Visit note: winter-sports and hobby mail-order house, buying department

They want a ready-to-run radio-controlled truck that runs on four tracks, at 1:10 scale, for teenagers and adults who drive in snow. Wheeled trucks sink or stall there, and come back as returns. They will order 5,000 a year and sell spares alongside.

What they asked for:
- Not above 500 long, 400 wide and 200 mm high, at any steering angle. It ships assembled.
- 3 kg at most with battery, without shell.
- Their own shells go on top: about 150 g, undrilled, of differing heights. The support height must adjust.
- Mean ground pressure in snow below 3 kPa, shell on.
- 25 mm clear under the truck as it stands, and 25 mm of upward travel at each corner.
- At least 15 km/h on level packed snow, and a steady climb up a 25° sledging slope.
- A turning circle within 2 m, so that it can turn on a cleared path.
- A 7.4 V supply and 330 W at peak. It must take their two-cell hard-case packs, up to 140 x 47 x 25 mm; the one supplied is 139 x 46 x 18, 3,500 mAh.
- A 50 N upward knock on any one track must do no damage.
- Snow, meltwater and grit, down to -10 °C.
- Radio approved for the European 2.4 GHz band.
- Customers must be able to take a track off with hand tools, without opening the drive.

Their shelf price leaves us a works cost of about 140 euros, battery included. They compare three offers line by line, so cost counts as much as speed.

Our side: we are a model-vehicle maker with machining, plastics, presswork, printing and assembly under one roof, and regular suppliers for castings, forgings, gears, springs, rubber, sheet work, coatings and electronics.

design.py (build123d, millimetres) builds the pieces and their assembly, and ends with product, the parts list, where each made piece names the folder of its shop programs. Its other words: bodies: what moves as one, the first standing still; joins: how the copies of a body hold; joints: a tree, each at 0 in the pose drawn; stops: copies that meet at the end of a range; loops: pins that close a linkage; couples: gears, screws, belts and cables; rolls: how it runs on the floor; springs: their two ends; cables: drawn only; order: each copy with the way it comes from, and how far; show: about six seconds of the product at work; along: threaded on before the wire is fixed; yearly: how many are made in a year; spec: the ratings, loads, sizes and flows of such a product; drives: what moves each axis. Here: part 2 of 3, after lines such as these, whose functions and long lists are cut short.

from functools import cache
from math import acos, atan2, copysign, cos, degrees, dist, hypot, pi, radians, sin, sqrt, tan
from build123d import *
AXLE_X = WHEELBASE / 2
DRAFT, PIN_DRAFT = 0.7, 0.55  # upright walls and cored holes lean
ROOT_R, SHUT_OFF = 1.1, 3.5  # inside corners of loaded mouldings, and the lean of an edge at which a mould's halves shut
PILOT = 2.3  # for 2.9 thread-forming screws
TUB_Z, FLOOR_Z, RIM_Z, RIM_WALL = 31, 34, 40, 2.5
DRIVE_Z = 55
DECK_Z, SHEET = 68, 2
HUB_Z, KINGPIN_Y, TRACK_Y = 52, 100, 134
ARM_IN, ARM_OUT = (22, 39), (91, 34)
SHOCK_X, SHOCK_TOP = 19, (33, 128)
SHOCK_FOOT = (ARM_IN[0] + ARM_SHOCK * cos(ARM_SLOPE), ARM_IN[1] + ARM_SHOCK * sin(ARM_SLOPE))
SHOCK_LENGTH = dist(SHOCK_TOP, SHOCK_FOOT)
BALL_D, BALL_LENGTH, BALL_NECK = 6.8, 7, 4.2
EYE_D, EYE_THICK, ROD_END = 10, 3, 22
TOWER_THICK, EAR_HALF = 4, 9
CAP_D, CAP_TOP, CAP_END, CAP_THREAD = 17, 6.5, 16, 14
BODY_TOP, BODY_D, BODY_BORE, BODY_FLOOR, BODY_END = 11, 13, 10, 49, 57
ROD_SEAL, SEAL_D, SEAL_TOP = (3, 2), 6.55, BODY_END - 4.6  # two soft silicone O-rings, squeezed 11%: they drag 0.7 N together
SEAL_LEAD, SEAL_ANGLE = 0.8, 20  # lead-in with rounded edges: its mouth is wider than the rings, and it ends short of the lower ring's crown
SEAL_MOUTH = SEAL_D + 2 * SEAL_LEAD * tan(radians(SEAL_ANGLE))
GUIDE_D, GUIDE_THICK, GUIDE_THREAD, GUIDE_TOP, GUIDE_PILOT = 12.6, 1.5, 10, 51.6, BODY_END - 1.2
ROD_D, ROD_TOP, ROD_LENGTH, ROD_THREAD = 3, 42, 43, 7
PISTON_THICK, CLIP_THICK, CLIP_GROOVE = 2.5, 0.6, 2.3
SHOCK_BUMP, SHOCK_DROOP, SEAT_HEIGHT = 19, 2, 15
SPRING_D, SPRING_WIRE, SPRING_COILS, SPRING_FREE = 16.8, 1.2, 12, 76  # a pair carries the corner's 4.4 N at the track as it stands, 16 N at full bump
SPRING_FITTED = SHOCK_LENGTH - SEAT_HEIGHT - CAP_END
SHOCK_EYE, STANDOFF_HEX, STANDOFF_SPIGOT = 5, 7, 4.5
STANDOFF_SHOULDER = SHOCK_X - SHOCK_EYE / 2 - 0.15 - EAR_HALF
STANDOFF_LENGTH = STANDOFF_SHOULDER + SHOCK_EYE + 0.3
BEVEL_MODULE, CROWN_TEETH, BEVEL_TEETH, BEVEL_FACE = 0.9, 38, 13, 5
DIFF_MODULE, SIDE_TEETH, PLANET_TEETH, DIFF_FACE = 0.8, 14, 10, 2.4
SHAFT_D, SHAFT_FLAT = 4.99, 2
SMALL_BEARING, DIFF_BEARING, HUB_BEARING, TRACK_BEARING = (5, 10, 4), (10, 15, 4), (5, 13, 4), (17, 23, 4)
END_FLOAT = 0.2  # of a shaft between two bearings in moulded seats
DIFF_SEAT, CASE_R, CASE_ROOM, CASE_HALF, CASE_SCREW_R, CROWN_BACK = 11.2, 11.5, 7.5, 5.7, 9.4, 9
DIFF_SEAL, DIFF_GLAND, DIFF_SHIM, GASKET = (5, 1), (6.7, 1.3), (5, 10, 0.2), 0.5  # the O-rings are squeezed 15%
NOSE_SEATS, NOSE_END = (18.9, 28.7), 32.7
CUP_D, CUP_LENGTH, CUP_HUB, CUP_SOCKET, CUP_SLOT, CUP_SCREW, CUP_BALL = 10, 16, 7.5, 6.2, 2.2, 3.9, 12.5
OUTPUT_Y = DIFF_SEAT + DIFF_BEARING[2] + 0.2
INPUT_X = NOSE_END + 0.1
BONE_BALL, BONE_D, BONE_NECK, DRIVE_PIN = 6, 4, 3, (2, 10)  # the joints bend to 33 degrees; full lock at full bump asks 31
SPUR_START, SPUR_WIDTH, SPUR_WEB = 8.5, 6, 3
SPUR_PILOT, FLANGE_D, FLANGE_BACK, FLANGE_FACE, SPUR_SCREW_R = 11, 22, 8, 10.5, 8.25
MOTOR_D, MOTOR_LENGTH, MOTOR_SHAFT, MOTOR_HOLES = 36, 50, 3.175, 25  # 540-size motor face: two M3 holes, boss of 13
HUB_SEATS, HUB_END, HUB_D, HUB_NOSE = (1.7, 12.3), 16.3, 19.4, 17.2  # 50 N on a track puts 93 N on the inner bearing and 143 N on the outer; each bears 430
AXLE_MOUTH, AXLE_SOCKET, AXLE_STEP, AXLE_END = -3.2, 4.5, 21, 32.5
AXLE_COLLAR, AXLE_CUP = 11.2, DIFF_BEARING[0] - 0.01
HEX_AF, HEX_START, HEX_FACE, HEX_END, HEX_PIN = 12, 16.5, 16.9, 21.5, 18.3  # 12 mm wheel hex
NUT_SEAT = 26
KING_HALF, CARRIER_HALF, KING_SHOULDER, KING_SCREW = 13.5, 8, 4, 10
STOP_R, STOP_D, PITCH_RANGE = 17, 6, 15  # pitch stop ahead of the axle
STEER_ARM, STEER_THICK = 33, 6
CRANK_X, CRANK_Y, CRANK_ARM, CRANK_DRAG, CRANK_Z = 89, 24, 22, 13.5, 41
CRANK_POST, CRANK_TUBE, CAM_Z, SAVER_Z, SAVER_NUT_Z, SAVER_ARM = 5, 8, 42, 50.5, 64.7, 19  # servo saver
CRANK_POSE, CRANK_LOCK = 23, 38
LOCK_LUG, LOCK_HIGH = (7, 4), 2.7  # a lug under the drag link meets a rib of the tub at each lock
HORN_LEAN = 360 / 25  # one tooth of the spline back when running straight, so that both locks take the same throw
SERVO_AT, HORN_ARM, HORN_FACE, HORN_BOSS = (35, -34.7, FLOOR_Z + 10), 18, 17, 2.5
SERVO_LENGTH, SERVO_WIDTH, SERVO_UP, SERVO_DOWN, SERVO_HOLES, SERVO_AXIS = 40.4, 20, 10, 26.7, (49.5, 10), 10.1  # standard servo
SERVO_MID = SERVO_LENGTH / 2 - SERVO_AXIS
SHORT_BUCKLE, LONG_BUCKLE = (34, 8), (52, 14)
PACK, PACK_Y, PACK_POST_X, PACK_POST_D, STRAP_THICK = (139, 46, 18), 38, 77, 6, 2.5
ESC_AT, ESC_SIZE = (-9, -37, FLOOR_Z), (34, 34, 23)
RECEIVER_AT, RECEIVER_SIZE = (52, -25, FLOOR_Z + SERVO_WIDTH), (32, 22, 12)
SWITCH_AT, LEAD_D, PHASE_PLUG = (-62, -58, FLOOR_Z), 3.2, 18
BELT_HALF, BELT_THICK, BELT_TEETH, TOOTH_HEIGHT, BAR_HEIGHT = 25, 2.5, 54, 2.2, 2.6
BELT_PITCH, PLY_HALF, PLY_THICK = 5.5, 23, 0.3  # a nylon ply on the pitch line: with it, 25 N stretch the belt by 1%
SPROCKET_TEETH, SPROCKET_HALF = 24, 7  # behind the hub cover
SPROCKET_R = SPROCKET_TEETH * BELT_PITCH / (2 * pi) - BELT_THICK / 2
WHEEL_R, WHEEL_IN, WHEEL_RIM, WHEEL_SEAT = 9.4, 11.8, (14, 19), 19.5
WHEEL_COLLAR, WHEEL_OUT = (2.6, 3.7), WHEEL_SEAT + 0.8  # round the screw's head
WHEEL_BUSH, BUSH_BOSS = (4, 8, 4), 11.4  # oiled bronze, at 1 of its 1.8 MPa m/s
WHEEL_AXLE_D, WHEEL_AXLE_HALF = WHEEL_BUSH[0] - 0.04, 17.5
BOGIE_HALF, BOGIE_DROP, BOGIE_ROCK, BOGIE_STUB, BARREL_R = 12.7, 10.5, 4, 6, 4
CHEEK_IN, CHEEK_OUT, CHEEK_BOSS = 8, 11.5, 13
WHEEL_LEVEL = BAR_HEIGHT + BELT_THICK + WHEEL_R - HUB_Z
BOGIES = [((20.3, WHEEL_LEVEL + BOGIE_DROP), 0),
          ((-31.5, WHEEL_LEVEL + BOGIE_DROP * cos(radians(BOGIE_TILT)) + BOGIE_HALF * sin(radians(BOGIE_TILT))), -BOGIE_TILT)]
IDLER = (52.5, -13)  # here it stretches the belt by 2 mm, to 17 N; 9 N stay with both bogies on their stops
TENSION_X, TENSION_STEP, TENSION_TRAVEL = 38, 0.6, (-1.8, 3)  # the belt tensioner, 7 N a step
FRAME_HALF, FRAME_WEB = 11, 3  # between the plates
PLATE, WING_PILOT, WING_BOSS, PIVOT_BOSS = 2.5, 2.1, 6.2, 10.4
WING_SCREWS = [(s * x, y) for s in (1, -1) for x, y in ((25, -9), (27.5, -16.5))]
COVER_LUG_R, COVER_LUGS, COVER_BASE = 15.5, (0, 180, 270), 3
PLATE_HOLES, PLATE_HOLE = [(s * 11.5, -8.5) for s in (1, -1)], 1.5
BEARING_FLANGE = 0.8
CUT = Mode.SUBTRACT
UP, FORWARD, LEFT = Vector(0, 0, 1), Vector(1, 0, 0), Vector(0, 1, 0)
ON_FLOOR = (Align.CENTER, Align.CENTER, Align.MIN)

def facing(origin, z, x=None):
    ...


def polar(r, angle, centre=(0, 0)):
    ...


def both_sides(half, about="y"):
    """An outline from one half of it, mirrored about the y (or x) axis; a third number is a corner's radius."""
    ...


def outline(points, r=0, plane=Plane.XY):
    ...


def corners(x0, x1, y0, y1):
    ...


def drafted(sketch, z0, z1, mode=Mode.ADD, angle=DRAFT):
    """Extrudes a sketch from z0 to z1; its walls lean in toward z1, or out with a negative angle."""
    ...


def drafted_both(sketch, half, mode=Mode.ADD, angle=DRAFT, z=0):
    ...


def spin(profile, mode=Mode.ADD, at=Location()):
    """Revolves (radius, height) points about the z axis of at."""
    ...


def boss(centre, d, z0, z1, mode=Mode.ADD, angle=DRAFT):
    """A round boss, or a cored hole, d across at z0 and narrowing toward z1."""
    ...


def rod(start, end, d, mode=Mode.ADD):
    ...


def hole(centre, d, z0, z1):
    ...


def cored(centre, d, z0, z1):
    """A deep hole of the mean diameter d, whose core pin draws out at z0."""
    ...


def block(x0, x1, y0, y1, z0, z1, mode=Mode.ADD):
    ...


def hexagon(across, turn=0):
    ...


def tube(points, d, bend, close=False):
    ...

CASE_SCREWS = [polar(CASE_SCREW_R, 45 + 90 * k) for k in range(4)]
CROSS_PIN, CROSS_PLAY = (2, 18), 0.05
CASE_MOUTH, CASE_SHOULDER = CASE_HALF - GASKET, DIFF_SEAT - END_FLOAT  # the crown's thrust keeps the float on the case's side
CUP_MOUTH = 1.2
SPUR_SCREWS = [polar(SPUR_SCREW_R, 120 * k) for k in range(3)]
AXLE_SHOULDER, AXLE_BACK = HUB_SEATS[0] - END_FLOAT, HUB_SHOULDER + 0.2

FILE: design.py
AXLE_PROFILE = [(1.6, AXLE_END), (2, AXLE_END - 0.4), (2, AXLE_STEP + 0.3), (SHAFT_D / 2, AXLE_STEP - 0.3), (SHAFT_D / 2, HUB_SEATS[1]), (3.3, HUB_SEATS[1]), (3.3, AXLE_BACK + 3),
                (AXLE_CUP / 2, AXLE_BACK), (AXLE_CUP / 2, AXLE_SHOULDER), (AXLE_COLLAR / 2, AXLE_SHOULDER), (AXLE_COLLAR / 2, AXLE_MOUTH)]
AXLE_THREAD = 8.5


def make_stub_axle():
    """A drive cup that is a 10 mm journal, a 5 mm journal, the cross hole of the hex pin and an M4 thread"""
    socket = CUP_SOCKET / 2
    with BuildPart() as axle:
        spin([(0, AXLE_END), *AXLE_PROFILE, (socket + CUP_MOUTH, AXLE_MOUTH), (socket, AXLE_MOUTH + CUP_MOUTH), (socket, AXLE_SOCKET), (0, AXLE_SOCKET)])
        block(-CUP_SLOT / 2, CUP_SLOT / 2, -CUP_D, CUP_D, AXLE_MOUTH, AXLE_SOCKET - 0.3, CUT)
        rod((0, -3, HEX_PIN), (0, 3, HEX_PIN), DRIVE_PIN[0] + 0.05, CUT)
    return axle.part


def make_wheel_hex():
    with BuildPart() as hub:
        drafted(hexagon(HEX_AF, 90), HEX_FACE, HEX_END)
        boss((0, 0), HUB_BEARING[0] + 1.9, HEX_FACE, HEX_START)  # bears on the inner ring only
        hole((0, 0), HUB_BEARING[0] + 0.2, HEX_START, HEX_END)
        block(-1.08, 1.08, -5.2, 5.2, HEX_START, HEX_PIN + DRIVE_PIN[0] / 2, CUT)
    return hub.part


def make_rod_end():
    """The eye lies about z, the shank along x."""
    with BuildPart() as end:
        for way in (1, -1):
            boss((0, 0), EYE_D, 0, way * EYE_THICK / 2)
        spin([(0, 4), (1.4, 4), (3, 8), (3, ROD_END), (0, ROD_END)], at=Rot(0, 90, 0))
        drafted_both(outline([(2.5, -3.6), (9, -2.4), (9, 2.4), (2.5, 3.6)]), EYE_THICK / 2 - 0.2)
        Sphere(BALL_D / 2 + 0.04, mode=CUT)
        hole((0, 0), BALL_D - 0.4, -2, 2)
        rod((ROD_END - 13, 0, 0), (ROD_END, 0, 0), 3, CUT)
    return end.part


def make_left_hand_rod_end():
    """A groove round its shank marks the left-hand thread."""
    plain = make_rod_end()
    with BuildPart() as end:
        add(plain)
        spin(corners(2.7, 3, ROD_END - 2.5, ROD_END - 2), CUT, Rot(0, 90, 0))
    return end.part


def make_pivot_ball():
    with BuildPart() as ball:
        Sphere(BALL_D / 2)
        Cylinder(BALL_NECK / 2, BALL_LENGTH)
        Hole(1.5)
    return ball.part


BUCKLE_HEX = 5


def turnbuckle(length, grip):
    with BuildPart() as buckle:
        spin([(0, -length / 2), (1.2, -length / 2), (1.5, 0.3 - length / 2), (1.5, length / 2 - 0.3), (1.2, length / 2), (0, length / 2)])
        extrude(hexagon(BUCKLE_HEX), grip / 2, both=True)
    return buckle.part


def make_short_turnbuckle():
    return turnbuckle(*SHORT_BUCKLE)


def make_long_turnbuckle():
    return turnbuckle(*LONG_BUCKLE)


# ---------------------------------------------------------------- shocks, each piece at its place under the upper eye
def eye_lug(r, z_eye, z_root):
    """A flat lug from z_root, rounded about the x axis at z_eye."""
    way = copysign(1, z_eye - z_root)
    with BuildPart() as lug:
        drafted(outline(corners(-SHOCK_EYE / 2 - 0.05, SHOCK_EYE / 2 + 0.05, -r - 0.05, r + 0.05)), z_root, z_eye + way * r)
        extrude(outline([(-r - 0.2, z_root), (r + 0.2, z_root), (r - 0.2, z_eye + way * r, r - 0.5), (0.2 - r, z_eye + way * r, r - 0.5)], plane=Plane.YZ), 5, both=True, mode=Mode.INTERSECT)
    return lug.part


CAP_LIP = CAP_TOP + 1.5


def make_shock_top():
    lug = eye_lug(4, 0, 1 - CAP_TOP)
    with BuildPart() as top:
        spin([(0, -CAP_LIP), (3.8, -CAP_LIP), (4.5, 1 - BODY_TOP), (6.5, 1 - BODY_TOP), (6.5, -CAP_LIP), (4.95, -CAP_LIP), (4.9, 1 - CAP_TOP), (0, 1 - CAP_TOP)])
        add(lug)
        rod((-4, 0, 0), (4, 0, 0), STANDOFF_SPIGOT + 0.2, CUT)
    return top.part


CAP_RELIEF, CAP_HOLE = 2, 10.1


def make_shock_cap():
    r, thread = CAP_D / 2, CAP_THREAD / 2
    with BuildPart() as cap:
        spin([(CAP_HOLE / 2, -CAP_TOP), (r - 0.8, -CAP_TOP), (r, -CAP_TOP - 0.8), (r, 0.3 - CAP_END), (r - 0.3, -CAP_END), (thread, -CAP_END), (thread, -CAP_LIP - CAP_RELIEF),
              (thread + 0.15, -CAP_LIP - CAP_RELIEF), (thread + 0.15, -CAP_LIP), (CAP_HOLE / 2, -CAP_LIP)])
    return cap.part


def make_shock_bladder():
    """Gives way to the oil that the rod displaces; the cap squeezes its flange by 20%"""
    with BuildPart() as bladder:
        spin([(6.5, 1 - BODY_TOP), (6.5, -BODY_TOP - 0.25), (4.8, -BODY_TOP - 0.25), (4.4, -BODY_TOP - 4, 2), (0, -BODY_TOP - 4), (0, -BODY_TOP - 3.1), (3.5, -BODY_TOP - 3.1, 1.2), (3.9, 1 - BODY_TOP)])
    return bladder.part


def make_shock_body(taper=0):
    r, bore, nose = BODY_D / 2, BODY_BORE / 2, GUIDE_THREAD / 2
    with BuildPart() as body:
        spin([(bore - 0.1 * bool(taper), -BODY_TOP), (CAP_THREAD / 2, -BODY_TOP), (CAP_THREAD / 2, -CAP_END - 1), (r, -CAP_END - 2), (r, 1.3 - GUIDE_TOP), (nose, 1.3 - GUIDE_TOP),
              (nose, 0.5 - GUIDE_PILOT), (nose - 0.5, -GUIDE_PILOT), (nose - 0.5, -BODY_END), (SEAL_MOUTH / 2, -BODY_END, 0.2), (SEAL_D / 2, SEAL_LEAD - BODY_END, 0.5),
              (SEAL_D / 2, -SEAL_TOP), (1.6, -SEAL_TOP), (1.6, -BODY_FLOOR), (bore - taper, -BODY_FLOOR)])
    return body.part


def make_rod_guide(tapped=True):
    """A screw cap that keeps the seals in and takes the bump."""
    r, core, low = GUIDE_D / 2, (GUIDE_THREAD - 0.75) / 2, -BODY_END - GUIDE_THICK
    with BuildPart() as guide:
        spin([(1.6, low), (r - 0.6, low), (r - 0.1, low + 0.5), (r, -GUIDE_TOP), (core + 0.06, -GUIDE_TOP), (core, -BODY_END), (1.6, -BODY_END)])
        if tapped:
            hole((0, 0), GUIDE_THREAD, -GUIDE_PILOT, -GUIDE_TOP)
    return guide.part


PISTON_LOW = BODY_FLOOR - SHOCK_DROOP - CLIP_THICK - 0.05
ROD_GROOVES = (PISTON_LOW - PISTON_THICK, PISTON_LOW + CLIP_THICK + 0.05)  # their lower walls


def make_shock_rod():
    r, end = ROD_D / 2, -ROD_TOP - ROD_LENGTH
    with BuildPart() as shaft:
        spin([(0, -ROD_TOP), (r - 0.3, -ROD_TOP), (r, -ROD_TOP - 0.3), (r, end + 0.3), (r - 0.3, end), (0, end)])
        for z in ROD_GROOVES:
            spin(corners(CLIP_GROOVE / 2, r + 1, -z, CLIP_THICK + 0.05 - z), CUT)
    return shaft.part


def make_shock_piston():
    """The oil passes through two holes"""
    with BuildPart() as piston:
        spin(corners(ROD_D / 2 + 0.06, BODY_BORE / 2 - 0.08, -PISTON_LOW, PISTON_THICK - PISTON_LOW))
        for s in (1, -1):
            hole((s * 3.7, 0), 1.1, -PISTON_LOW, PISTON_THICK - PISTON_LOW)
    return piston.part


FOOT_TOP = -BODY_END - GUIDE_THICK - SHOCK_BUMP
FOOT_SEAT = SEAT_HEIGHT - SHOCK_LENGTH


def make_shock_foot(tapped=True):
    ring = SPRING_D / 2 - SPRING_WIRE - 0.15
    lug = eye_lug(3.6, -SHOCK_LENGTH, FOOT_SEAT - 2)
    with BuildPart() as foot:
        spin([(0, FOOT_TOP), (3.2, FOOT_TOP), (3.35, FOOT_SEAT), (ring - 1.5, FOOT_SEAT), (ring - 1.4, FOOT_SEAT + 1.8), (ring - 0.1, FOOT_SEAT + 1.8), (ring, FOOT_SEAT),
              (CAP_D / 2, FOOT_SEAT), (CAP_D / 2, FOOT_SEAT - 2), (3.6, FOOT_SEAT - 2), (3.1, FOOT_SEAT - 7.5), (0, FOOT_SEAT - 7.5)])
        add(lug)
        rod((-4, 0, -SHOCK_LENGTH), (4, 0, -SHOCK_LENGTH), 3.1, CUT)
        cored((0, 0), 2.3, FOOT_TOP, 5 - SHOCK_LENGTH)
        if tapped:
            hole((0, 0), 2.5, FOOT_TOP - 11, FOOT_TOP)
            hole((0, 0), ROD_D, FOOT_TOP - 9, FOOT_TOP)
    return foot.part


def coil(d, wire, length):
    """The room that a coil spring fills as fitted."""
    with BuildPart() as spring:
        spin(corners(d / 2 - wire, d / 2, 0, length))
    return spring.part


def make_shock_spring():
    return coil(SPRING_D, SPRING_WIRE, SPRING_FITTED)


def make_shock_standoff():
    with BuildPart() as standoff:
        extrude(hexagon(STANDOFF_HEX), STANDOFF_SHOULDER)
        rod((0, 0, 0), (0, 0, STANDOFF_LENGTH), STANDOFF_SPIGOT)
        Hole(1.5)
    return standoff.part


# ---------------------------------------------------------------- steering
CRANK_THICK, CRANK_BOSS, CRANK_PLAY = 4, 6, 0.15
CRANK_TOP = DECK_Z - 0.6  # room under the deck for the nylon tubes to swell on their steel posts
CAM_RISE, CAM_LAND, SAVER_HUB, SAVER_SLEEVE, SAVER_THICK, SAVER_BOSS = 6.6, 0.4, 14.4, (11.1, 8), 3.2, 5
# 45 N on greased ramps of 36 degrees hold 0.34 N m, and 0.6 N m when forced from lock to lock; steering takes 0.16, and the servo gives 0.95
SAVER_SPRING, SAVER_COILS, SAVER_FREE = (14.2, 1.4, SAVER_NUT_Z - SAVER_Z), 3, 21.6


def make_crank_post():
    with BuildPart() as post:
        rod((0, 0, FLOOR_Z), (0, 0, DECK_Z), CRANK_POST)
        hole((0, 0), 3, FLOOR_Z, FLOOR_Z + 7)
        hole((0, 0), 3, DECK_Z - 7, DECK_Z)
        hole((0, 0), 2.5, FLOOR_Z, FLOOR_Z + 9)
        hole((0, 0), 2.5, DECK_Z - 9, DECK_Z)
    return post.part


def cam_ramps(level):
    """What lies between a level and the servo saver's four helical ramps. Each rises through a quarter turn, more than the crank can be forced."""
    sections = [outline(corners(3, SAVER_HUB, level, CAM_Z + CAM_RISE * (1 - k / 6)), plane=Plane.XZ.rotated((0, 0, 15 * k))) for k in range(7)]
    with BuildPart() as ramps:
        loft(sections)
        mirror(about=Plane.XZ)
        mirror(about=Plane.YZ)
        boss((0, 0), SAVER_HUB + 0.5, CRANK_Z - 1, DECK_Z, Mode.INTERSECT, -DRAFT)
    return ramps.part


def crank_tube():
    low, high, r = FLOOR_Z + CRANK_PLAY, CRANK_TOP, CRANK_POST / 2 + 0.1
    boss((0, 0), CRANK_TUBE + 1, CRANK_Z, high, angle=1)
    boss((0, 0), CRANK_TUBE + 1, CRANK_Z, low, angle=1)
    spin([(0, low), (r, low), (r, low + 3), (r + 0.3, high), (0, high)], CUT)


def crank_arm():
    drafted(outline([(0, -4.2), (CRANK_ARM + 3.6, -3.5, 3.3), (CRANK_ARM + 3.6, 3.5, 3.3), (0, 4.2)]), CRANK_Z, CRANK_Z + CRANK_THICK)
    for x in (CRANK_ARM, CRANK_DRAG):
        boss((x, 0), 6.4, CRANK_Z, CRANK_Z + CRANK_BOSS)
        cored((x, 0), PILOT, CRANK_Z + CRANK_BOSS, CRANK_Z)


def make_idler_crank():
    with BuildPart() as crank:
        crank_arm()
        crank_tube()
    return crank.part


def make_saver_crank():
    above = cam_ramps(SAVER_Z)
    with BuildPart() as saver:
        crank_arm()
        boss((0, 0), SAVER_HUB, CRANK_Z, CAM_Z + CAM_RISE - CAM_LAND)  # the servo saver's cam
        add(above, mode=CUT)
        crank_tube()
        spin(corners(CRANK_TUBE / 2, 6, SAVER_NUT_Z - 1, DECK_Z), CUT)
    return saver.part


def make_saver_arm():
    below, bore = cam_ramps(CRANK_Z), CRANK_TUBE + 1.15
    with BuildPart() as arm:
        boss((0, 0), SAVER_HUB, SAVER_Z, CAM_Z + CAM_LAND)
        boss((0, 0), SAVER_SLEEVE[0], SAVER_Z, SAVER_Z + SAVER_SLEEVE[1])  # a long, close sleeve keeps it from cocking
        drafted(outline([(-4.2, 0), (-3.5, -SAVER_ARM - 3.6, 3.3), (3.5, -SAVER_ARM - 3.6, 3.3), (4.2, 0)]), SAVER_Z, SAVER_Z - SAVER_THICK)
        add(below, mode=CUT)
        boss((0, 0), bore, CRANK_Z, SAVER_Z + SAVER_SLEEVE[1], CUT, 1)
        boss((0, -SAVER_ARM), 6.4, SAVER_Z, SAVER_Z + SAVER_BOSS)
        for z in (SAVER_Z + SAVER_BOSS, SAVER_Z - SAVER_THICK):
            cored((0, -SAVER_ARM), PILOT, z, SAVER_Z)
    return arm.part


def make_saver_spring():
    return coil(*SAVER_SPRING)


SAVER_NUT = (15, 2.7)  # set flush with the crank's top


def make_saver_nut():
    r, high = SAVER_NUT[0] / 2, SAVER_NUT[1]
    with BuildPart() as nut:
        spin([(CRANK_TUBE / 2, 0), (r, 0), (r, high - 1), (r - 1, high), (CRANK_TUBE / 2, high)])
    return nut.part


DRAG_THICK = KING_SHOULDER - 0.3


def make_drag_link():
    with BuildPart() as link:
        drafted(outline(corners(-4, 4, -CRANK_Y - 4, CRANK_Y + 4), 3.9), 0, DRAG_THICK)
        drafted(outline(corners(-LOCK_LUG[0] / 2, LOCK_LUG[0] / 2, -LOCK_LUG[1] / 2, LOCK_LUG[1] / 2), 0.6), 0, -LOCK_HIGH)
        for s in (1, -1):
            hole((0, s * CRANK_Y), 4.2, 0, DRAG_THICK)
    return link.part


# ---------------------------------------------------------------- track unit
def bogie_wheels(pivot, tilt):
    return [polar(hypot(BOGIE_HALF, BOGIE_DROP), tilt + degrees(atan2(-BOGIE_DROP, s * BOGIE_HALF)), pivot) for s in (1, -1)]


WHEELS = [IDLER, *bogie_wheels(*BOGIES[0]), *bogie_wheels(*BOGIES[1])]


@cache
def belt_arcs():
    """The belt's inner face, anticlockwise from the sprocket: (centre, radius, first and last direction of its normal)."""
    rounds = [((0, 0), SPROCKET_R), *[(WHEELS[k], WHEEL_R) for k in (4, 3, 1, 0)], ((0, 0), SPROCKET_R)]
    turns = [90]
    for (a, ra), (b, rb) in zip(rounds, rounds[1:]):  # every run is taut, and drawn straight
        normal = degrees(atan2(b[1] - a[1], b[0] - a[0]) - acos((ra - rb) / dist(a, b)))
        turns.append(turns[-1] + (normal - turns[-1]) % 360)
    return [(*wheel, a, b) for wheel, a, b in zip(rounds, turns, [*turns[1:], 450])]


def belt_line(out):
    edges, last = [], None
    for centre, r, a, b in belt_arcs():
        points = [polar(r + out, angle, centre) for angle in (a, (a + b) / 2, b)]
        if last and dist(last, points[0]) > 0.01:
            edges.append(Edge.make_line(last, points[0]))
        edges.append(Edge.make_three_point_arc(*points))
        last = points[2]
    return Wire(edges)


def belt_places(count, shift=0):
    """Even steps round the belt's middle line, with y pointing outward."""
    line = belt_line(BELT_THICK / 2)
    ways = [(line @ ((k + shift) / count), line % ((k + shift) / count)) for k in range(count)]
    return [Location(point, degrees(atan2(way.Y, way.X)) + 180) for point, way in ways]


def make_tread_bar():
    """One cross bar: five blocks, ramped and notched at both ends."""
    base, top = BELT_THICK / 2, BELT_THICK / 2 + BAR_HEIGHT
    crest = [(0, top), (2.8, top), (3.2, top - 1), (4.6, top - 1), (5, top), (10, top), (10.4, top - 1), (11.8, top - 1), (12.2, top), (BELT_HALF - 5, top), (BELT_HALF - 0.5, base - 0.5), (BELT_HALF - 0.5, 0)]
    with BuildPart() as bar:
        extrude(outline(both_sides([(3.2, 0), (2.3, top)])), BELT_HALF, both=True)
        extrude(outline(both_sides(crest[1:]), plane=Plane((0, 0, 0), (0, 0, -1), (1, 0, 0))), 4, both=True, mode=Mode.INTERSECT)
        for s in (1, -1):
            block(-1.1, 1.1, base + 0.3, top, s * (BELT_HALF - 5.5), s * BELT_HALF, CUT)
    return bar.part


def make_belt_ply():
    sleeve = Face(belt_line((BELT_THICK + PLY_THICK) / 2), [belt_line((BELT_THICK - PLY_THICK) / 2)])
    with BuildPart() as ply:
        extrude(sleeve, PLY_HALF, both=True)
    return ply.part


def make_track_belt(with_ply=False):
    """A belt maker cures it as a round ring, 92 inside; here the mould has the outline in which it runs"""
    root, tip = -BELT_THICK / 2 + 0.4, -BELT_THICK / 2 - TOOTH_HEIGHT
    tooth = outline(both_sides([(0.8, tip), (1.55, root)])).face()
    rows = [(-BELT_HALF, -WHEEL_RIM[1] - 0.6), (-SPROCKET_HALF, SPROCKET_HALF), (WHEEL_RIM[1] + 0.6, BELT_HALF)]
    teeth = [Solid.extrude(tooth.moved(Location((0, 0, a))), (0, 0, b - a)) for a, b in rows]
    rib = Solid.make_box(1.2, BELT_THICK / 2 + 0.9, 2 * BELT_HALF - 3, Plane((-0.6, 0, 1.5 - BELT_HALF)))
    rests = [Solid.make_box(1.4, 2, 2, Plane((-0.7, -2 - PLY_THICK / 2 + 0.03, z - 1))) for z in (1.5 - PLY_HALF, PLY_HALF - 1.5)]  # where the mould's core carries the ply
    bar, ply = make_tread_bar().solid(), make_belt_ply()
    band = Face(belt_line(BELT_THICK), [belt_line(0)])
    lugs = [t.moved(at) for at in belt_places(BELT_TEETH) for t in teeth]
    lugs += [lug.moved(at) for lug, shift in ((bar, 0), (rib, 0.5)) for at in belt_places(BELT_TEETH // 2, shift)]
    with BuildPart() as belt:
        extrude(band, BELT_HALF, both=True)
        add(lugs)
        add([rest.moved(at) for rest in rests for at in belt_places(BELT_TEETH // 6, 1 / 12)], mode=CUT)
        if not with_ply:
            add(ply, mode=CUT)
    return belt.part


BEARING_Z = FRAME_HALF - BEARING_FLANGE
SPROCKET_SHOULDER = BEARING_Z - END_FLOAT  # on each side, as the frame between the plates is moulded too
HUB_SHIFT = KINGPIN_Y - TRACK_Y
SPROCKET_ENDS = (BEARING_Z + TRACK_BEARING[2], HUB_SHIFT + HEX_FACE + 0.1)


def make_sprocket(stock=0):
    """It sits on the wheel hex and carries the track unit on two bearings."""
    r, (end, mouth) = TRACK_BEARING[0] / 2, SPROCKET_ENDS
    pitch, root = 360 / SPROCKET_TEETH, SPROCKET_R - TOOTH_HEIGHT - 0.3
    with BuildSketch() as rim:
        Polygon(*[polar(radius, 90 + pitch * (k + f)) for k in range(SPROCKET_TEETH) for radius, f in ((root, 0.2), (SPROCKET_R, 0.34), (SPROCKET_R, 0.66), (root, 0.8))], align=None)
        Circle(root - 2.3, mode=CUT)
    with BuildPart() as sprocket:
        drafted_both(rim.sketch, SPROCKET_HALF)
        Cylinder(root - 1.5, FRAME_WEB)
        for way, tip in ((1, end), (-1, -mouth)):
            journal = [(r + stock, SPROCKET_SHOULDER), (r + stock - 0.1, tip)] if stock else [(r, SPROCKET_SHOULDER), (r, tip - 0.3), (r - 0.3, tip)]
            spin([(x, way * z) for x, z in ((0, 0), (r + 0.85, 0), (r + 0.7, SPROCKET_SHOULDER), *journal, (0, tip))])
        drafted(hexagon(HEX_AF + 0.2, 90), mouth, HUB_SHIFT + HEX_END, CUT)
        boss((0, 0), 12.8, end, HUB_SHIFT + NUT_SEAT, CUT)
        hole((0, 0), 4.2, mouth, 0)
    return sprocket.part


PLATE_WING = [(32.8, -20.3, 3.9), (20, -21.5, 10), (8, -19.6, 10)]
OUTER_PLATE = both_sides([(6.3, 15, 8), (30, -8.6, 4), *PLATE_WING])
NOTCH = [polar(STOP_D / 2, PITCH_RANGE + 90, polar(r, PITCH_RANGE)) for r in (STOP_R + 3, STOP_R - STOP_D / 2 - 0.1)]
INNER_PLATE = both_sides([(6, 16, 8), (12.5, 12.3, 3), (*NOTCH[0], 1), (*NOTCH[1], 2), (STOP_R - STOP_D / 2 - 0.3, 0, 12), (NOTCH[1][0], -NOTCH[1][1], 2), (NOTCH[0][0], -NOTCH[0][1], 1),
                          (22.5, -4.8, 2), (28.5, -5, 3), *PLATE_WING])
COVER_HOLES = [polar(COVER_LUG_R, angle) for angle in COVER_LUGS]


def side_plate(edge, tapped=(), drilled=()):
    with BuildPart() as plate:
        extrude(outline(edge), PLATE)
        Hole(TRACK_BEARING[1] / 2)
        with Locations(*WING_SCREWS):
            Hole(1.35)
        for centre in tapped:
            hole(centre, 2.5, 0, PLATE)
        for centre in drilled:
            hole(centre, PLATE_HOLE, 0, PLATE)
    return plate.part


def make_outer_plate():
    return side_plate(OUTER_PLATE, COVER_HOLES, PLATE_HOLES)


def make_inner_plate():
    return side_plate(INNER_PLATE)


def make_hub_cover():
    seat, dome = TRACK_BEARING[1] / 2 + 0.1, COVER_BASE + 1.6
    with BuildSketch() as base:
        Circle(17.3)
        add(outline(corners(-20, 20, 0, 20)), mode=Mode.INTERSECT)
        Circle(seat + 1.3)
        for angle in COVER_LUGS:
            add(outline([(9, -7.5), (19.3, -4.5, 2), (19.3, 4.5, 2), (9, 7.5)]), rotation=angle)
    with BuildPart() as cover:
        drafted(base.sketch, 0, COVER_BASE)
        spin([(0, COVER_BASE), (10.4, COVER_BASE), (10, dome), (3, dome + 0.5), (2.8, dome + 1.9), (0, dome + 1.9)])
        for k in range(8):
            drafted(outline(corners(2, 9.7, -0.6, 0.6)).rotate(Axis.Z, 45 * k), dome - 0.5, dome + 1.5)
        for angle in COVER_LUGS:
            for s in (1, -1):
                drafted(outline([(10.8, s * 4.8), (17.8, s * 3.2), (17.8, s * 4.3), (10.8, s * 6)]).rotate(Axis.Z, angle), COVER_BASE, COVER_BASE + 1.2)
        spin([(0, 0), (seat, 0), (seat, 1.6), (8.6, 1.6), (8.2, COVER_BASE), (0, COVER_BASE + 0.4)], CUT)
        for centre in COVER_HOLES:
            hole(centre, 2.7, 0, COVER_BASE)
        for angle in (45, 135):
            boss(polar(14.4, angle), 3.6, COVER_BASE, 0, CUT, 2)
    return cover.part


FRAME_NOSE, GUIDE_START, GUIDE_GAP, GUIDE_SIDE = IDLER[0] + TENSION_TRAVEL[0] - BUSH_BOSS / 2 - 0.3, 31, 3.8, 6
IDLER_TONGUE, IDLER_TAIL, IDLER_SEAT, SERRATION = 3, -19, 6, 0.3


def serration(first, last, half):
    """The teeth by which an idler arm keys into the frame's web, about the idler; first and last count steps back from it."""
    face = FRAME_WEB / 2
    teeth = [(-k * TENSION_STEP / 2, face - SERRATION * (k % 2)) for k in range(2 * first, 2 * last + 1)]
    return extrude(outline([*teeth, (teeth[-1][0], face + 0.5), (teeth[0][0], face + 0.5)], plane=Plane.XZ), half, both=True, mode=Mode.PRIVATE)


def rooted(wall):
    """The foot of a wall, with its fillet, on a plate half as thick as the track frame's web."""
    face = FRAME_WEB / 2
    with BuildPart() as foot:
        Box(120, 120, face, align=ON_FLOOR)
        drafted(wall, 0, face + 2 * ROOT_R)
        plate = foot.faces().filter_by(Plane.XY).group_by(Axis.Z)[1][0]
        fillet(plate.inner_wires()[0].edges(), ROOT_R)
    return foot.part


def make_track_frame():
    room, nose = SPROCKET_R + 1.4, FRAME_NOSE
    teeth = serration(12, 35, GUIDE_GAP - 0.05)
    keel = BOGIE_HALF * cos(radians(BOGIE_ROCK)) - BOGIE_DROP * sin(radians(BOGIE_ROCK)) - BARREL_R
    with BuildSketch() as web:
        add(outline([(-27, -6), (-35.5, -24), (-26, -29.5), (24, -29.5), (GUIDE_START, IDLER[1] - GUIDE_SIDE), (nose, IDLER[1] - GUIDE_SIDE), (nose, IDLER[1] + GUIDE_SIDE), (29, IDLER[1] + GUIDE_SIDE), (26, -6)]))
        for pivot, tilt in BOGIES:  # keels that stop the bogies' rocking
            with Locations(Location(pivot, tilt)):
                add(outline([(-4, 0), (-keel, -7), (-keel, -BOGIE_DROP - 3), (keel, -BOGIE_DROP - 3), (keel, -7), (4, 0)]))
        Circle(room + 0.5, mode=CUT)
    with BuildSketch() as arch:
        Circle(room + 2.7)
        Circle(room, mode=CUT)
        add(outline(corners(-30, 30, -30, -6.5)), mode=Mode.INTERSECT)
    rib = outline(corners(-28, 17, -28.5, -26.3))
    rounds = [(centre, WING_BOSS) for centre in WING_SCREWS] + [(pivot, PIVOT_BOSS) for pivot, _ in BOGIES]
    feet = [rooted(wall) for wall in (arch.sketch, rib, *[Pos(*centre) * Circle(d / 2 - 0.03) for centre, d in rounds])]
    with BuildPart() as frame:
        for foot in feet:
            add(foot)
        drafted(web.sketch, 0, FRAME_HALF, Mode.INTERSECT)
        mirror(about=Plane.XY)
        drafted_both(arch.sketch, FRAME_HALF - 0.5)
        drafted_both(rib, CHEEK_IN - 0.8)
        for x, _ in WHEELS[2:4]:
            drafted_both(outline(corners(x - 1.3, x + 1.3, WHEEL_LEVEL + BARREL_R + 1.3, -27)), CHEEK_IN - 2.2)
        for s in (1, -1):  # guides of the idler arms
            drafted_both(outline(corners(GUIDE_START, nose, IDLER[1] + s * GUIDE_GAP, IDLER[1] + s * GUIDE_SIDE)), 5)
        with Locations(Pos(*IDLER), Pos(*IDLER) * Rot(180, 0, 0)):
            add(teeth, mode=CUT)
        for way in (1, -1):
            for centre in WING_SCREWS:
                boss(centre, WING_BOSS, 0, way * FRAME_HALF)
            for pivot, _ in BOGIES:
                boss(pivot, PIVOT_BOSS, 0, way * (CHEEK_IN - 0.2))
        for way in (1, -1):
            for centre in WING_SCREWS:
                cored(centre, WING_PILOT, way * FRAME_HALF, 0)
            for pivot, _ in BOGIES:
                boss(pivot, BOGIE_STUB + 0.02, 0, way * CHEEK_IN, CUT, -DRAFT)
        with BuildSketch():
            with Locations((TENSION_X + sum(TENSION_TRAVEL) / 2, IDLER[1])):
                SlotCenterToCenter(TENSION_TRAVEL[1] - TENSION_TRAVEL[0], 2.7)
        extrude(amount=FRAME_WEB, both=True, mode=CUT)
    return frame.part


BUSH_Z = CHEEK_OUT - WHEEL_BUSH[2]


def bush_seat(centre):
    """The bush is pressed in to a shoulder; behind it the axle runs clear."""
    seat, clear = WHEEL_BUSH[1] / 2 - 0.04, WHEEL_BUSH[0] / 2 + 0.3
    spin([(0, 0), (clear + 0.1, 0), (clear, BUSH_Z), (seat, BUSH_Z), (seat, CHEEK_OUT - 0.3), (seat + 0.3, CHEEK_OUT), (0, CHEEK_OUT)], CUT, Pos(*centre))


def make_bogie_cheek():
    wheels = bogie_wheels((0, 0), 0)
    with BuildPart() as cheek:
        drafted(outline(both_sides([(2.5, 2.5), (BOGIE_HALF + 1.5, 2.5 - BOGIE_DROP), (BOGIE_HALF, -BOGIE_DROP - 2), (6, -6.5, 3)])), CHEEK_IN, CHEEK_OUT - 0.8)
        boss((0, 0), 8.6, CHEEK_IN, CHEEK_BOSS)
        boss((0, 0), BOGIE_STUB, CHEEK_IN, 0)
        hole((0, 0), 2.7, 0, CHEEK_BOSS)
        for centre in wheels:
            for z in (CHEEK_OUT, BUSH_Z - 1.3):
                boss(centre, BUSH_BOSS, CHEEK_IN, z)
            boss(centre, 2 * BARREL_R + 0.2, CHEEK_IN, 0.1)
            bush_seat(centre)
    return cheek.part

def make_idler_arm():
    """One of a pair, bolted together through the frame's slot: they share a knock, and their teeth hold the belt's tension"""
    face, screw, half = FRAME_WEB / 2, (TENSION_X - IDLER[0], 0), GUIDE_GAP - 0.15
    teeth = serration(11, 31, half - 0.2)
    with BuildPart() as arm:
        drafted(outline(corners(IDLER_TAIL, 0, -half, half)), face, face + IDLER_TONGUE)
        add(teeth)
        boss(screw, 7, face, IDLER_SEAT)
        hole(screw, 2.7, 0, IDLER_SEAT)
        boss((0, 0), BUSH_BOSS, face, CHEEK_OUT)
        boss((0, 0), 2 * BARREL_R + 0.2, face, 0.1)
        bush_seat((0, 0))
    return arm.part


def make_road_wheel():
    inner, outer = WHEEL_RIM
    with BuildPart() as wheel:
        spin([(WHEEL_AXLE_D / 2 + 0.1, WHEEL_IN), (3.6, WHEEL_IN), (3.8, inner + 1.5), (WHEEL_R - 1.9, inner + 1.5), (WHEEL_R - 1.7, inner), (WHEEL_R, inner), (WHEEL_R - 0.07, outer, 0.5),
              (WHEEL_R - 1.8, outer), (WHEEL_R - 2.6, outer - 1.3), (4.6, outer - 1.3), (WHEEL_COLLAR[1], WHEEL_OUT), (WHEEL_COLLAR[0], WHEEL_OUT), (2.5, WHEEL_SEAT), (1.35, WHEEL_SEAT),
              (1.35, WHEEL_AXLE_HALF), (WHEEL_AXLE_D / 2 + 0.05, WHEEL_AXLE_HALF)])
    return wheel.part


def make_wheel_axle():
    r, half = WHEEL_AXLE_D / 2, WHEEL_AXLE_HALF
    with BuildPart() as axle:
        spin([(0, -half), (r - 0.2, -half), (r, 0.2 - half), (r, half - 0.2), (r - 0.2, half), (0, half)])
        for s in (1, -1):
            hole((0, 0), 2.5, s * half, s * (half - 5.5))
            hole((0, 0), 2.05, s * half, s * (half - 7))
    return axle.part


# ---------------------------------------------------------------- bought parts
def make_screw(head, d, length, shoulder=0):
    """The face that bears on the work lies at z = 0."""
    r, big, high = d / 2, {2: 1.9, 2.5: 2.25}.get(d, 2.75), d
    crown = {"socket": [(big, 0), (big, high - 0.3), (big - 0.3, high)], "washer": [(3.7, 0), (3.7, 0.7), (big, 0.7), (big, high + 0.2), (big - 0.3, high + 0.5)],
             "pan": [(big, 0), (big, 0.45 * d), (0.65 * big, 0.83 * d)], "button": [(2.85, 0), (2.85, 0.3), (2.3, 1.1), (1.3, 1.65)], "sunk": [(r, -1.86), (3.35, 0)], "set": [(r, 0)]}[head]
    neck = [(r, -shoulder), (2, -shoulder), (2, 0)] if shoulder else [] if head in ("sunk", "set") else [(r, 0)]
    top = crown[-1][1]
    with BuildPart() as screw:
        spin([(0, -length), (r - 0.35, -length), (r, 0.35 - length), *neck, *crown, (0, top)])
        if head == "pan":
            block(-0.5 * d, 0.5 * d, -0.35, 0.35, top - 0.45 * d, top, CUT)
            block(-0.35, 0.35, -0.5 * d, 0.5 * d, top - 0.45 * d, top, CUT)
        else:
            extrude(hexagon(1.5 if head == "set" or d == 2 else 2).moved(Location((0, 0, top))), -1.2, mode=CUT)
    return screw.part


def make_nut(d, across, high, collar=0):
    with BuildPart() as nut:
        extrude(hexagon(across), high)
        if collar:
            boss((0, 0), across - 0.4, high, high + collar, angle=15)
        Hole(d / 2)
    return nut.part


def make_pin(d, length):
    with BuildPart() as pin:
        spin([(0, 0), (d / 2 - 0.2, 0), (d / 2, 0.4), (d / 2, length - 0.4), (d / 2 - 0.2, length), (0, length)])
    return pin.part


def make_grooved_pin(d, length):
    """Three grooves swell its middle third, so that it holds there and its ends run free."""
    plain = make_pin(d, length)
    with BuildPart() as pin:
        add(plain)
        with Locations((0, 0, length / 2)), PolarLocations(d / 2, 3):
            Box(0.5, 0.3, length / 3, mode=CUT)
    return pin.part


def race(bore, outside):
    """The radius of a ball bearing's inner ring."""
    return bore / 2 + max(0.8, (outside - bore) / 7.5)


def make_inner_ring(bore, outside, wide):
    with BuildPart() as ring:
        spin(corners(bore / 2, race(bore, outside), 0, wide))
    return ring.part


def make_outer_ring(bore, outside, wide, flange=0):
    r, shield = outside / 2, race(bore, outside) + 0.05
    edge = [(r + 0.75, 0), (r + 0.75, flange), (r, flange)] if flange else [(r, 0)]
    with BuildPart() as ring:
        spin([(shield, 0.3), (r - 0.7, 0.3), (r - 0.7, 0), *edge, (r, wide), (r - 0.7, wide), (r - 0.7, wide - 0.3), (shield, wide - 0.3)])
    return ring.part


def make_sleeve(bore, outside, long, edge=0):
    """A plain bush, or a shim."""
    with BuildPart() as sleeve:
        spin(corners(bore / 2, outside / 2, 0, long))
        if edge:
            chamfer(sleeve.edges().filter_by(GeomType.CIRCLE), edge)
    return sleeve.part


def make_e_clip():
    with BuildPart() as clip:
        spin(corners(CLIP_GROOVE / 2, 3, 0, CLIP_THICK))
        extrude(outline([(0, -0.95), (1, -0.95), (3, -1.6), (3, 1.6), (1, 0.95), (0, 0.95)]), CLIP_THICK, mode=CUT)
    return clip.part


def make_o_ring(bore, cord):
    with BuildPart() as ring:
        Torus((bore + cord) / 2, cord / 2)
    return ring.part


def make_body_clip():
    wire = tube([(9, 0, 0), (-18, 0, 0), (-18, 7, 0), (-11, 7, 0), (-7.5, 1.3, 0), (0, 3.7, 0), (5, 1.3, 0), (9, 3.5, 0)], 1, 2.5)
    with BuildPart() as clip:
        add(wire)
    return clip.part


def make_motor_can():
    """The face lies at z = 0, the can behind it."""
    r = MOTOR_D / 2
    with BuildPart() as can:
        spin([(1.7, -2.5), (6.5, -2.5), (6.5, 0), (r - 0.5, 0), (r, 0.5), (r, MOTOR_LENGTH - 6.4), (r - 0.3, MOTOR_LENGTH - 6.2), (r, MOTOR_LENGTH - 6), (r, MOTOR_LENGTH - 1), (r - 1, MOTOR_LENGTH),
              (6, MOTOR_LENGTH), (5.5, MOTOR_LENGTH + 1.5), (0, MOTOR_LENGTH + 1.5), (0, MOTOR_LENGTH - 2), (1.7, MOTOR_LENGTH - 2), (1.7, 42), (7.4, 42), (7.4, 7), (1.7, 7)])
        for s in (1, -1):
            hole((0, s * MOTOR_HOLES / 2), 3, 0, 6)
    return can.part


def make_motor_rotor():
    with BuildPart() as rotor:
        rod((0, 0, -16), (0, 0, MOTOR_LENGTH - 2.2), MOTOR_SHAFT)
        rod((0, 0, 7.2), (0, 0, 41.8), 14)
        block(-2, -1.2, -2, 2, -16, -4, CUT)
    return rotor.part


def make_servo_case():
    """The ears' underside lies at z = 0, the output on the z axis; the holes are those of its eyelets."""
    x0, x1, half = -SERVO_AXIS, SERVO_LENGTH - SERVO_AXIS, SERVO_WIDTH / 2
    with BuildPart() as case:
        extrude(outline(corners(x0, x1, -half, half), 1).moved(Location((0, 0, -SERVO_DOWN))), SERVO_DOWN + SERVO_UP)
        extrude(outline(corners(x0 - 7.05, x1 + 7.05, 1 - half, half - 1), 1.5), 2.5)
        rod((0, 0, SERVO_UP), (0, 0, SERVO_UP + 1.6), 13)
        rod((8, 0, SERVO_UP), (8, 0, SERVO_UP + 1.4), 10)
        hole((0, 0), 6.1, SERVO_UP - 3, SERVO_UP + 2)
        with Locations((SERVO_MID, 0)), GridLocations(*SERVO_HOLES, 2, 2):
            Hole(1.7)
    return case.part


def make_servo_output():
    """The splined shaft with its horn and screw."""
    with BuildPart() as output:
        rod((0, 0, SERVO_UP - 3), (0, 0, HORN_FACE + 1.5), 5.9)
        horn = outline([(-5.5, -5, 4.5), (5.5, -5, 4.5), (3.4, HORN_ARM + 3.6, 3.2), (-3.4, HORN_ARM + 3.6, 3.2)])
        extrude(horn.moved(Location((0, 0, HORN_FACE))), -5)
        boss((0, HORN_ARM), 5.5, HORN_FACE, HORN_FACE + HORN_BOSS)
        hole((0, HORN_ARM), PILOT, SERVO_UP, HORN_FACE + HORN_BOSS)
    return output.part


def make_speed_controller():
    long, wide, high = ESC_SIZE
    with BuildPart() as esc:
        extrude(outline(corners(-long / 2, long / 2, -wide / 2, wide / 2), 2), high)
        for k in range(7):
            block(-long, long, 4 * k - 13, 4 * k - 11, high - 5, high, CUT)
        extrude(outline(corners(-15, 15, -15, 15), 2.5).moved(Location((0, 0, high))), 9)
        for r in (5.5, 8.5, 11.5):  # the fan's grille
            spin(corners(r, r + 2, high + 2, high + 9), CUT)
        block(-14, 14, -0.6, 0.6, high, high + 9)
        block(-0.6, 0.6, -14, 14, high, high + 9)
        with Locations((0, 0, high + 9.4)), GridLocations(24, 24, 2, 2):
            Cylinder(2, 0.8)
    return esc.part


def make_receiver():
    long, wide, high = RECEIVER_SIZE
    with BuildPart() as receiver:
        extrude(outline(corners(-long / 2, long / 2, -wide / 2, wide / 2), 1.5), high)
        block(3 - long / 2, 5, 3 - wide / 2, wide / 2 - 3, high - 0.3, high, CUT)
        for k in range(4):  # three-pin sockets at 2.54
            block(6.8, 14.8, 3.6 * k - 6.8, 3.6 * k - 4, high - 7, high, CUT)
    return receiver.part


def make_servo_plug():
    with BuildPart() as plug:
        block(-3.9, 3.9, -1.3, 1.3, 0, 12)
    return plug.part


def make_power_switch():
    with BuildPart() as switch:
        extrude(outline(corners(-10, 10, -6, 6), 1), 8)
        block(-4.5, 4.5, -2.5, 2.5, 7.5, 8, CUT)
        block(0.5, 4, -2, 2, 7.5, 11)
    return switch.part


def make_battery_pack():
    with BuildPart() as pack:
        Box(*PACK, align=ON_FLOOR)
        fillet(pack.edges(), 3)
    return pack.part


def make_power_plug():
    """A mated pair of T plugs."""
    with BuildPart() as plug:
        Box(15, 13, 7.5)
        fillet(plug.edges().filter_by(Axis.X), 1)
        for x in (-4.5, -2, 2, 4.5):
            for s in (1, -1):
                block(x - 0.5, x + 0.5, -7, 7, s * 3.2, s * 4, CUT)
    return plug.part


def make_balance_plug():
    """Three poles at 2.5 pitch, for the charger."""
    with BuildPart() as plug:
        Box(7.5, 9.8, 4.1, align=ON_FLOOR)
        for s in (1, -1):
            block(-3.75, 2, s * 2.2, s * 3.2, 4.1, 4.8)
    return plug.part


def make_phase_plug():
    """A mated pair of bullet connectors in their sleeve."""
    with BuildPart() as plug:
        spin([(0, 0), (1.5, 0), (2.25, 2.5), (2.25, PHASE_PLUG - 2.5), (1.5, PHASE_PLUG), (0, PHASE_PLUG)])
    return plug.part


def make_cable_tie():
    with BuildPart() as tie:
        spin(corners(4.2, 5.2, -1.25, 1.25))
        block(4.6, 8.6, -2, 2, -2.2, 2.2)
    return tie.part


def make_warning_tag():
    """A flag label, folded round a lead that runs along z."""
    with BuildPart() as tag:
        spin(corners(LEAD_D / 2, LEAD_D / 2 + 0.2, -7.5, 7.5))
        block(LEAD_D / 2 + 0.1, 28, -0.2, 0.2, -7.5, 7.5)
    return tag.part


# ---------------------------------------------------------------- where each copy sits, what it moves with, and how it goes in
PLACES, BODIES = {}, {"frame": []}
JOINTS, LOOPS, COUPLES, STOPS, SPRINGS, JOINS, ORDER = [], [], [], [], [], [], []
ACROSS, FLIP = Plane.YZ.location, Rot(0, 180, 0)


def spot(at, *point):
    return (at * Pos(*point)).position


def way(at, *direction):
    return spot(at, *direction) - at.position


def xyz(vector):
    return list(vector)


def place(name, body, at):
    PLACES.setdefault(name, []).append(at)
    copy = f"{name}-{len(PLACES[name])}"
    BODIES.setdefault(body, []).append(copy)
    return copy


def step(steps, copies, direction=None, travel=40, **how):
    steps.append({"put": copies, **({"from": xyz(direction), "travel": travel} if direction else {}), **how})


def fit(steps, name, body, at, side=1, travel=40):
    """Places a copy, which comes along its own z axis or from the given direction."""
    copy = place(name, body, at)
    step(steps, [copy], side if isinstance(side, Vector) else way(at, 0, 0, side), travel)
    return copy


def screws(steps, name, body, ats, travel=20):
    copies = [place(name, body, at) for at in ats]
    step(steps, copies, way(ats[0], 0, 0, 1), travel)
    return copies


def bearing(steps, name, outer, inner, at, side=1, travel=30):
    rings = [place(f"{name} outer ring", outer, at), place(f"{name} inner ring", inner, at)]
    step(steps, rings, way(at, 0, 0, side), travel)
    return rings


def group(steps, name, inner, direction=None, travel=40, **how):
    steps.append({"group": name, "steps": inner})
    step(steps, ["@" + name], direction, travel, **how)


def joint(name, on, at, axis, kind="hinge", **more):
    JOINTS.append({"name": name, "type": kind, "on": on, "moves": name, "at": xyz(at), "axis": xyz(axis), **more})


def loop(first, second, at, axis, **more):
    LOOPS.append({"between": [first, second], "at": xyz(at), "axis": xyz(axis), **more})


def couple(follows, drive, ratio, between, **more):
    COUPLES.append({"follows": follows, "drive": drive, **({"ratio": ratio} if ratio else {}), "between": between, **more})


def swing(centre, axis, arm, other, length):
    """The least angle through which arm turns about axis until its tip lies length from other."""
    gap = centre - other
    a, b = gap.dot(arm), gap.dot(axis.cross(arm))
    spread = acos((length ** 2 - gap.length ** 2 - arm.length ** 2) / (2 * hypot(a, b)))
    return min(((degrees(atan2(b, a) + s * spread) + 180) % 360 - 180 for s in (1, -1)), key=abs)


TIE_Z = CRANK_Z + CRANK_BOSS + BALL_LENGTH / 2
TIE_DROP = STEER_THICK / 2 + BALL_LENGTH / 2
SERVO = facing(SERVO_AT, -LEFT, FORWARD)
HORN_BALL = (0, HORN_ARM, HORN_FACE + HORN_BOSS + BALL_LENGTH / 2)
SAVER_BALL = (0, -SAVER_ARM, SAVER_Z + SAVER_BOSS + BALL_LENGTH / 2)


def crank_at(side, angle):
    return Pos(CRANK_X, side * CRANK_Y) * Rot(0, 0, angle)


def knuckle_angle(side, crank):
    centre, arm = Vector(AXLE_X, side * KINGPIN_Y, HUB_Z - TIE_DROP), Vector(-STEER_ARM, 0, 0)
    ball = lambda angle: spot(crank_at(side, angle), CRANK_ARM, 0, TIE_Z)
    return swing(centre, UP, arm, ball(crank), (centre + arm - ball(0)).length)


def horn_angle(crank):
    centre, arm = spot(SERVO, 0, 0, HORN_BALL[2]), UP * HORN_ARM
    ball = lambda angle: spot(crank_at(-1, angle), *SAVER_BALL)
    return swing(centre, -LEFT, arm, ball(crank), (spot(SERVO * Rot(0, 0, HORN_LEAN), *HORN_BALL) - ball(0)).length)


def steer(crank):
    return round(horn_angle(crank) - horn_angle(CRANK_POSE), 1)


def add_link(name, buckle, ends, direction, travel=14):
    """A turnbuckle with a right-hand and a left-hand ball link; ends: (body, the ball's place, z toward its screw's head)."""
    inner, (a, b) = [], (at.position for _, at in ends)
    fit(inner, buckle, name, facing((a + b) / 2, b - a))
    for (body, at), along, (eye, ball) in zip(ends, ((b - a).normalized(), (a - b).normalized()), (("Rod end", "Pivot ball"), ("Left-hand rod end", "Left-hand pivot ball"))):
        axis = way(at, 0, 0, 1)
        step(inner, [place(eye, name, facing(at.position, axis - along * axis.dot(along), along)), place(ball, body, at)], -along, 20)
    group(ORDER, name, inner, direction, travel)


def screw_balls(ends):
    for body, at in ends:
        fit(ORDER, "Pan screw 13", body, at * Pos(0, 0, BALL_LENGTH / 2), travel=14)


def add_cup(steps, body, at, spur=False):
    driven = fit(steps, "Spur hub" if spur else "Drive cup", body, at, travel=20)
    fit(steps, "Set screw", body, at * facing((SHAFT_FLAT + 3, 0, CUP_SCREW), (1, 0, 0)), travel=10)
    fit(steps, "Cup plug", body, at * Pos(0, 0, CUP_HUB + 1.2), travel=15)
    if spur:
        driven = fit(steps, "Spur gear", body, at, travel=25)
        screws(steps, "Wheel screw", body, [at * Pos(*p, FLANGE_FACE + SPUR_WEB) for p in SPUR_SCREWS])
    return driven


def add_gearbox(end, module):
    """The differential and its pinion in their housing; gives the steps and the copy that drives it."""
    centre, case = module * Pos(0, 0, DRIVE_Z), f"{end} differential"
    diff, spider, gears, pinion_steps, steps = centre * facing((0, 0, 0), LEFT, FORWARD), [], [], [], []
    outputs = {s: f"{end} {'left' if way(module, 0, s, 0).Y > 0 else 'right'} output" for s in (1, -1)}
    cups = {s: name.replace("output", "cup") for s, name in outputs.items()}
    sides = {s: centre * facing((0, 0, 0), LEFT * s, FORWARD) for s in (1, -1)}
    seal, shim = Pos(0, 0, CASE_HALF + DIFF_SHIM[2] + DIFF_GLAND[1] / 2), Pos(0, 0, CASE_HALF)
    fit(gears, "Diff case", case, diff)
    fit(gears, "Diff seal", case, sides[-1] * seal, -1, 20)
    fit(gears, "Diff shim", case, sides[-1] * shim, -1, 20)
    side_gears = {-1: fit(gears, "Side gear", outputs[-1], sides[-1], -1)}
    fit(spider, "Cross pin", case, centre * facing((-CROSS_PIN[1] / 2, 0, 0), FORWARD))
    planets = [fit(spider, "Planet gear", f"{end} planet {k + 1}", centre * facing((0, 0, 0), FORWARD * s, LEFT), travel=10) for k, s in enumerate((1, -1))]
    group(gears, f"{end} spider", spider, way(diff, 0, 0, 1), 20)
    side_gears[1] = fit(gears, "Side gear", outputs[1], sides[1])
    for name, at in (("Diff shim", shim), ("Diff seal", seal), ("Diff gasket", Pos(0, 0, CASE_MOUTH))):
        fit(gears, name, case, diff * at, travel=25)
    crown = fit(gears, "Crown gear", case, diff)
    screws(gears, "Case screw", case, [diff * Pos(*p, CROWN_BACK) for p in CASE_SCREWS])
    for s, at in sides.items():
        bearing(gears, "Diff bearing", "frame", case, at * Pos(0, 0, DIFF_SEAT))
        add_cup(gears, cups[s], at * Pos(0, 0, OUTPUT_Y))
    nose = centre * facing((0, 0, 0), -FORWARD, LEFT)
    pinion = fit(pinion_steps, "Bevel pinion", "centre shaft", nose)
    for z in NOSE_SEATS:
        bearing(pinion_steps, "Small bearing", "frame", "centre shaft", nose * Pos(0, 0, z))
    driven = add_cup(pinion_steps, "centre shaft", nose * Pos(0, 0, INPUT_X), spur=end == "rear")
    group(gears, f"{end} pinion", pinion_steps, way(nose, 0, 0, 1), 15)
    fit(steps, "Gearbox base", "frame", centre * Rot(180, 0, 0))
    group(steps, f"{end} gears", gears, UP)
    fit(steps, "Gearbox cap", "frame", centre)

    joint(case, "frame", centre.position, LEFT)
    couple(case, "centre shaft", BEVEL_TEETH / CROWN_TEETH, [crown, pinion])
    left = 1 if end == "front" else -1
    for s, at in sides.items():  # a side gear's angle counts from the case, its cup's from the frame; the set screw on the shaft's flat locks the two
        joint(outputs[s], case, spot(centre, 0, s * DIFF_SEAT, 0), LEFT)
        joint(cups[s], "frame", spot(at, 0, 0, OUTPUT_Y + CUP_SCREW), LEFT)
        loop(outputs[s], cups[s], spot(at, SHAFT_FLAT, 0, OUTPUT_Y + CUP_SCREW), way(at, 1, 0, 0), type="slot", along=xyz(LEFT))
    for k, s in enumerate((1, -1)):
        joint(f"{end} planet {k + 1}", case, spot(centre, s * 5, 0, 0), way(centre, s, 0, 0))
        couple(f"{end} planet {k + 1}", outputs[left], -SIDE_TEETH / PLANET_TEETH, [planets[k], side_gears[left]])
    couple(outputs[-left], f"{end} planet 1", PLANET_TEETH / SIDE_TEETH, [side_gears[-left], planets[0]])
    return steps, driven


def add_shock(name, arm, module, side, x):
    top, foot = (spot(module, x, side * y, z) for y, z in (SHOCK_TOP, SHOCK_FOOT))
    out = way(module, copysign(1, x), 0, 0)
    at, body, slider, steps, plunger = facing(top, top - foot, out), name, f"{name} rod", [], []
    barrel = fit(steps, "Shock body", body, at)
    for k in range(2):
        fit(steps, "Rod seal", body, at * Pos(0, 0, -SEAL_TOP - 1.2 - 2.2 * k), -1, 10)
    guide = fit(steps, "Rod guide", body, at, -1, 10)
    fit(plunger, "Shock rod", slider, at)
    fit(plunger, "Shock piston", slider, at, travel=10)
    clips = [fit(plunger, "Piston clip", slider, at * Pos(0, 0, 0.025 - z), -out, 8) for z in ROD_GROOVES]
    group(steps, f"{name} plunger", plunger, way(at, 0, 0, 1), 80)
    for piece in ("Shock bladder", "Shock top", "Shock cap"):
        fit(steps, piece, body, at, travel=20)
    spring = fit(steps, "Shock spring", body, at * Pos(0, 0, FOOT_SEAT), -1, 75)
    seat = fit(steps, "Shock foot", slider, at, -1, 15)
    ear = facing(top - out * (SHOCK_X - EAR_HALF), out, UP)
    fit(steps, "Shock standoff", "frame", ear, -1, 10)
    group(ORDER, name, steps, path=[xyz(way(at, 0, 0, 24)), xyz(out * 12)])
    fit(ORDER, "Pan screw 19", "frame", ear * Pos(0, 0, STANDOFF_LENGTH), travel=20)
    fit(ORDER, "Pan screw 19", arm, facing(foot + out * 6.5, out), travel=20)

    joint(body, "frame", top, FORWARD)
    joint(slider, body, spot(at, 0, 0, -BODY_END), way(at, 0, 0, 1), "slide", range=[-SHOCK_DROOP, SHOCK_BUMP])
    loop(slider, arm, foot, FORWARD)
    STOPS.extend([{"joint": slider, "at": -SHOCK_DROOP, "between": [clips[1], barrel]}, {"joint": slider, "at": SHOCK_BUMP, "between": [seat, guide]}])
    SPRINGS.append({"copy": spring, "from": [body, xyz(spot(at, 0, 0, -CAP_END))], "to": [slider, xyz(spot(at, 0, 0, FOOT_SEAT))]})


def arm_angle(stroke):
    """How far a lower arm rises when its shocks shorten by stroke."""
    return swing(Vector(0, *ARM_IN), FORWARD, Vector(0, *SHOCK_FOOT) - Vector(0, *ARM_IN), Vector(0, *SHOCK_TOP), SHOCK_LENGTH - stroke)
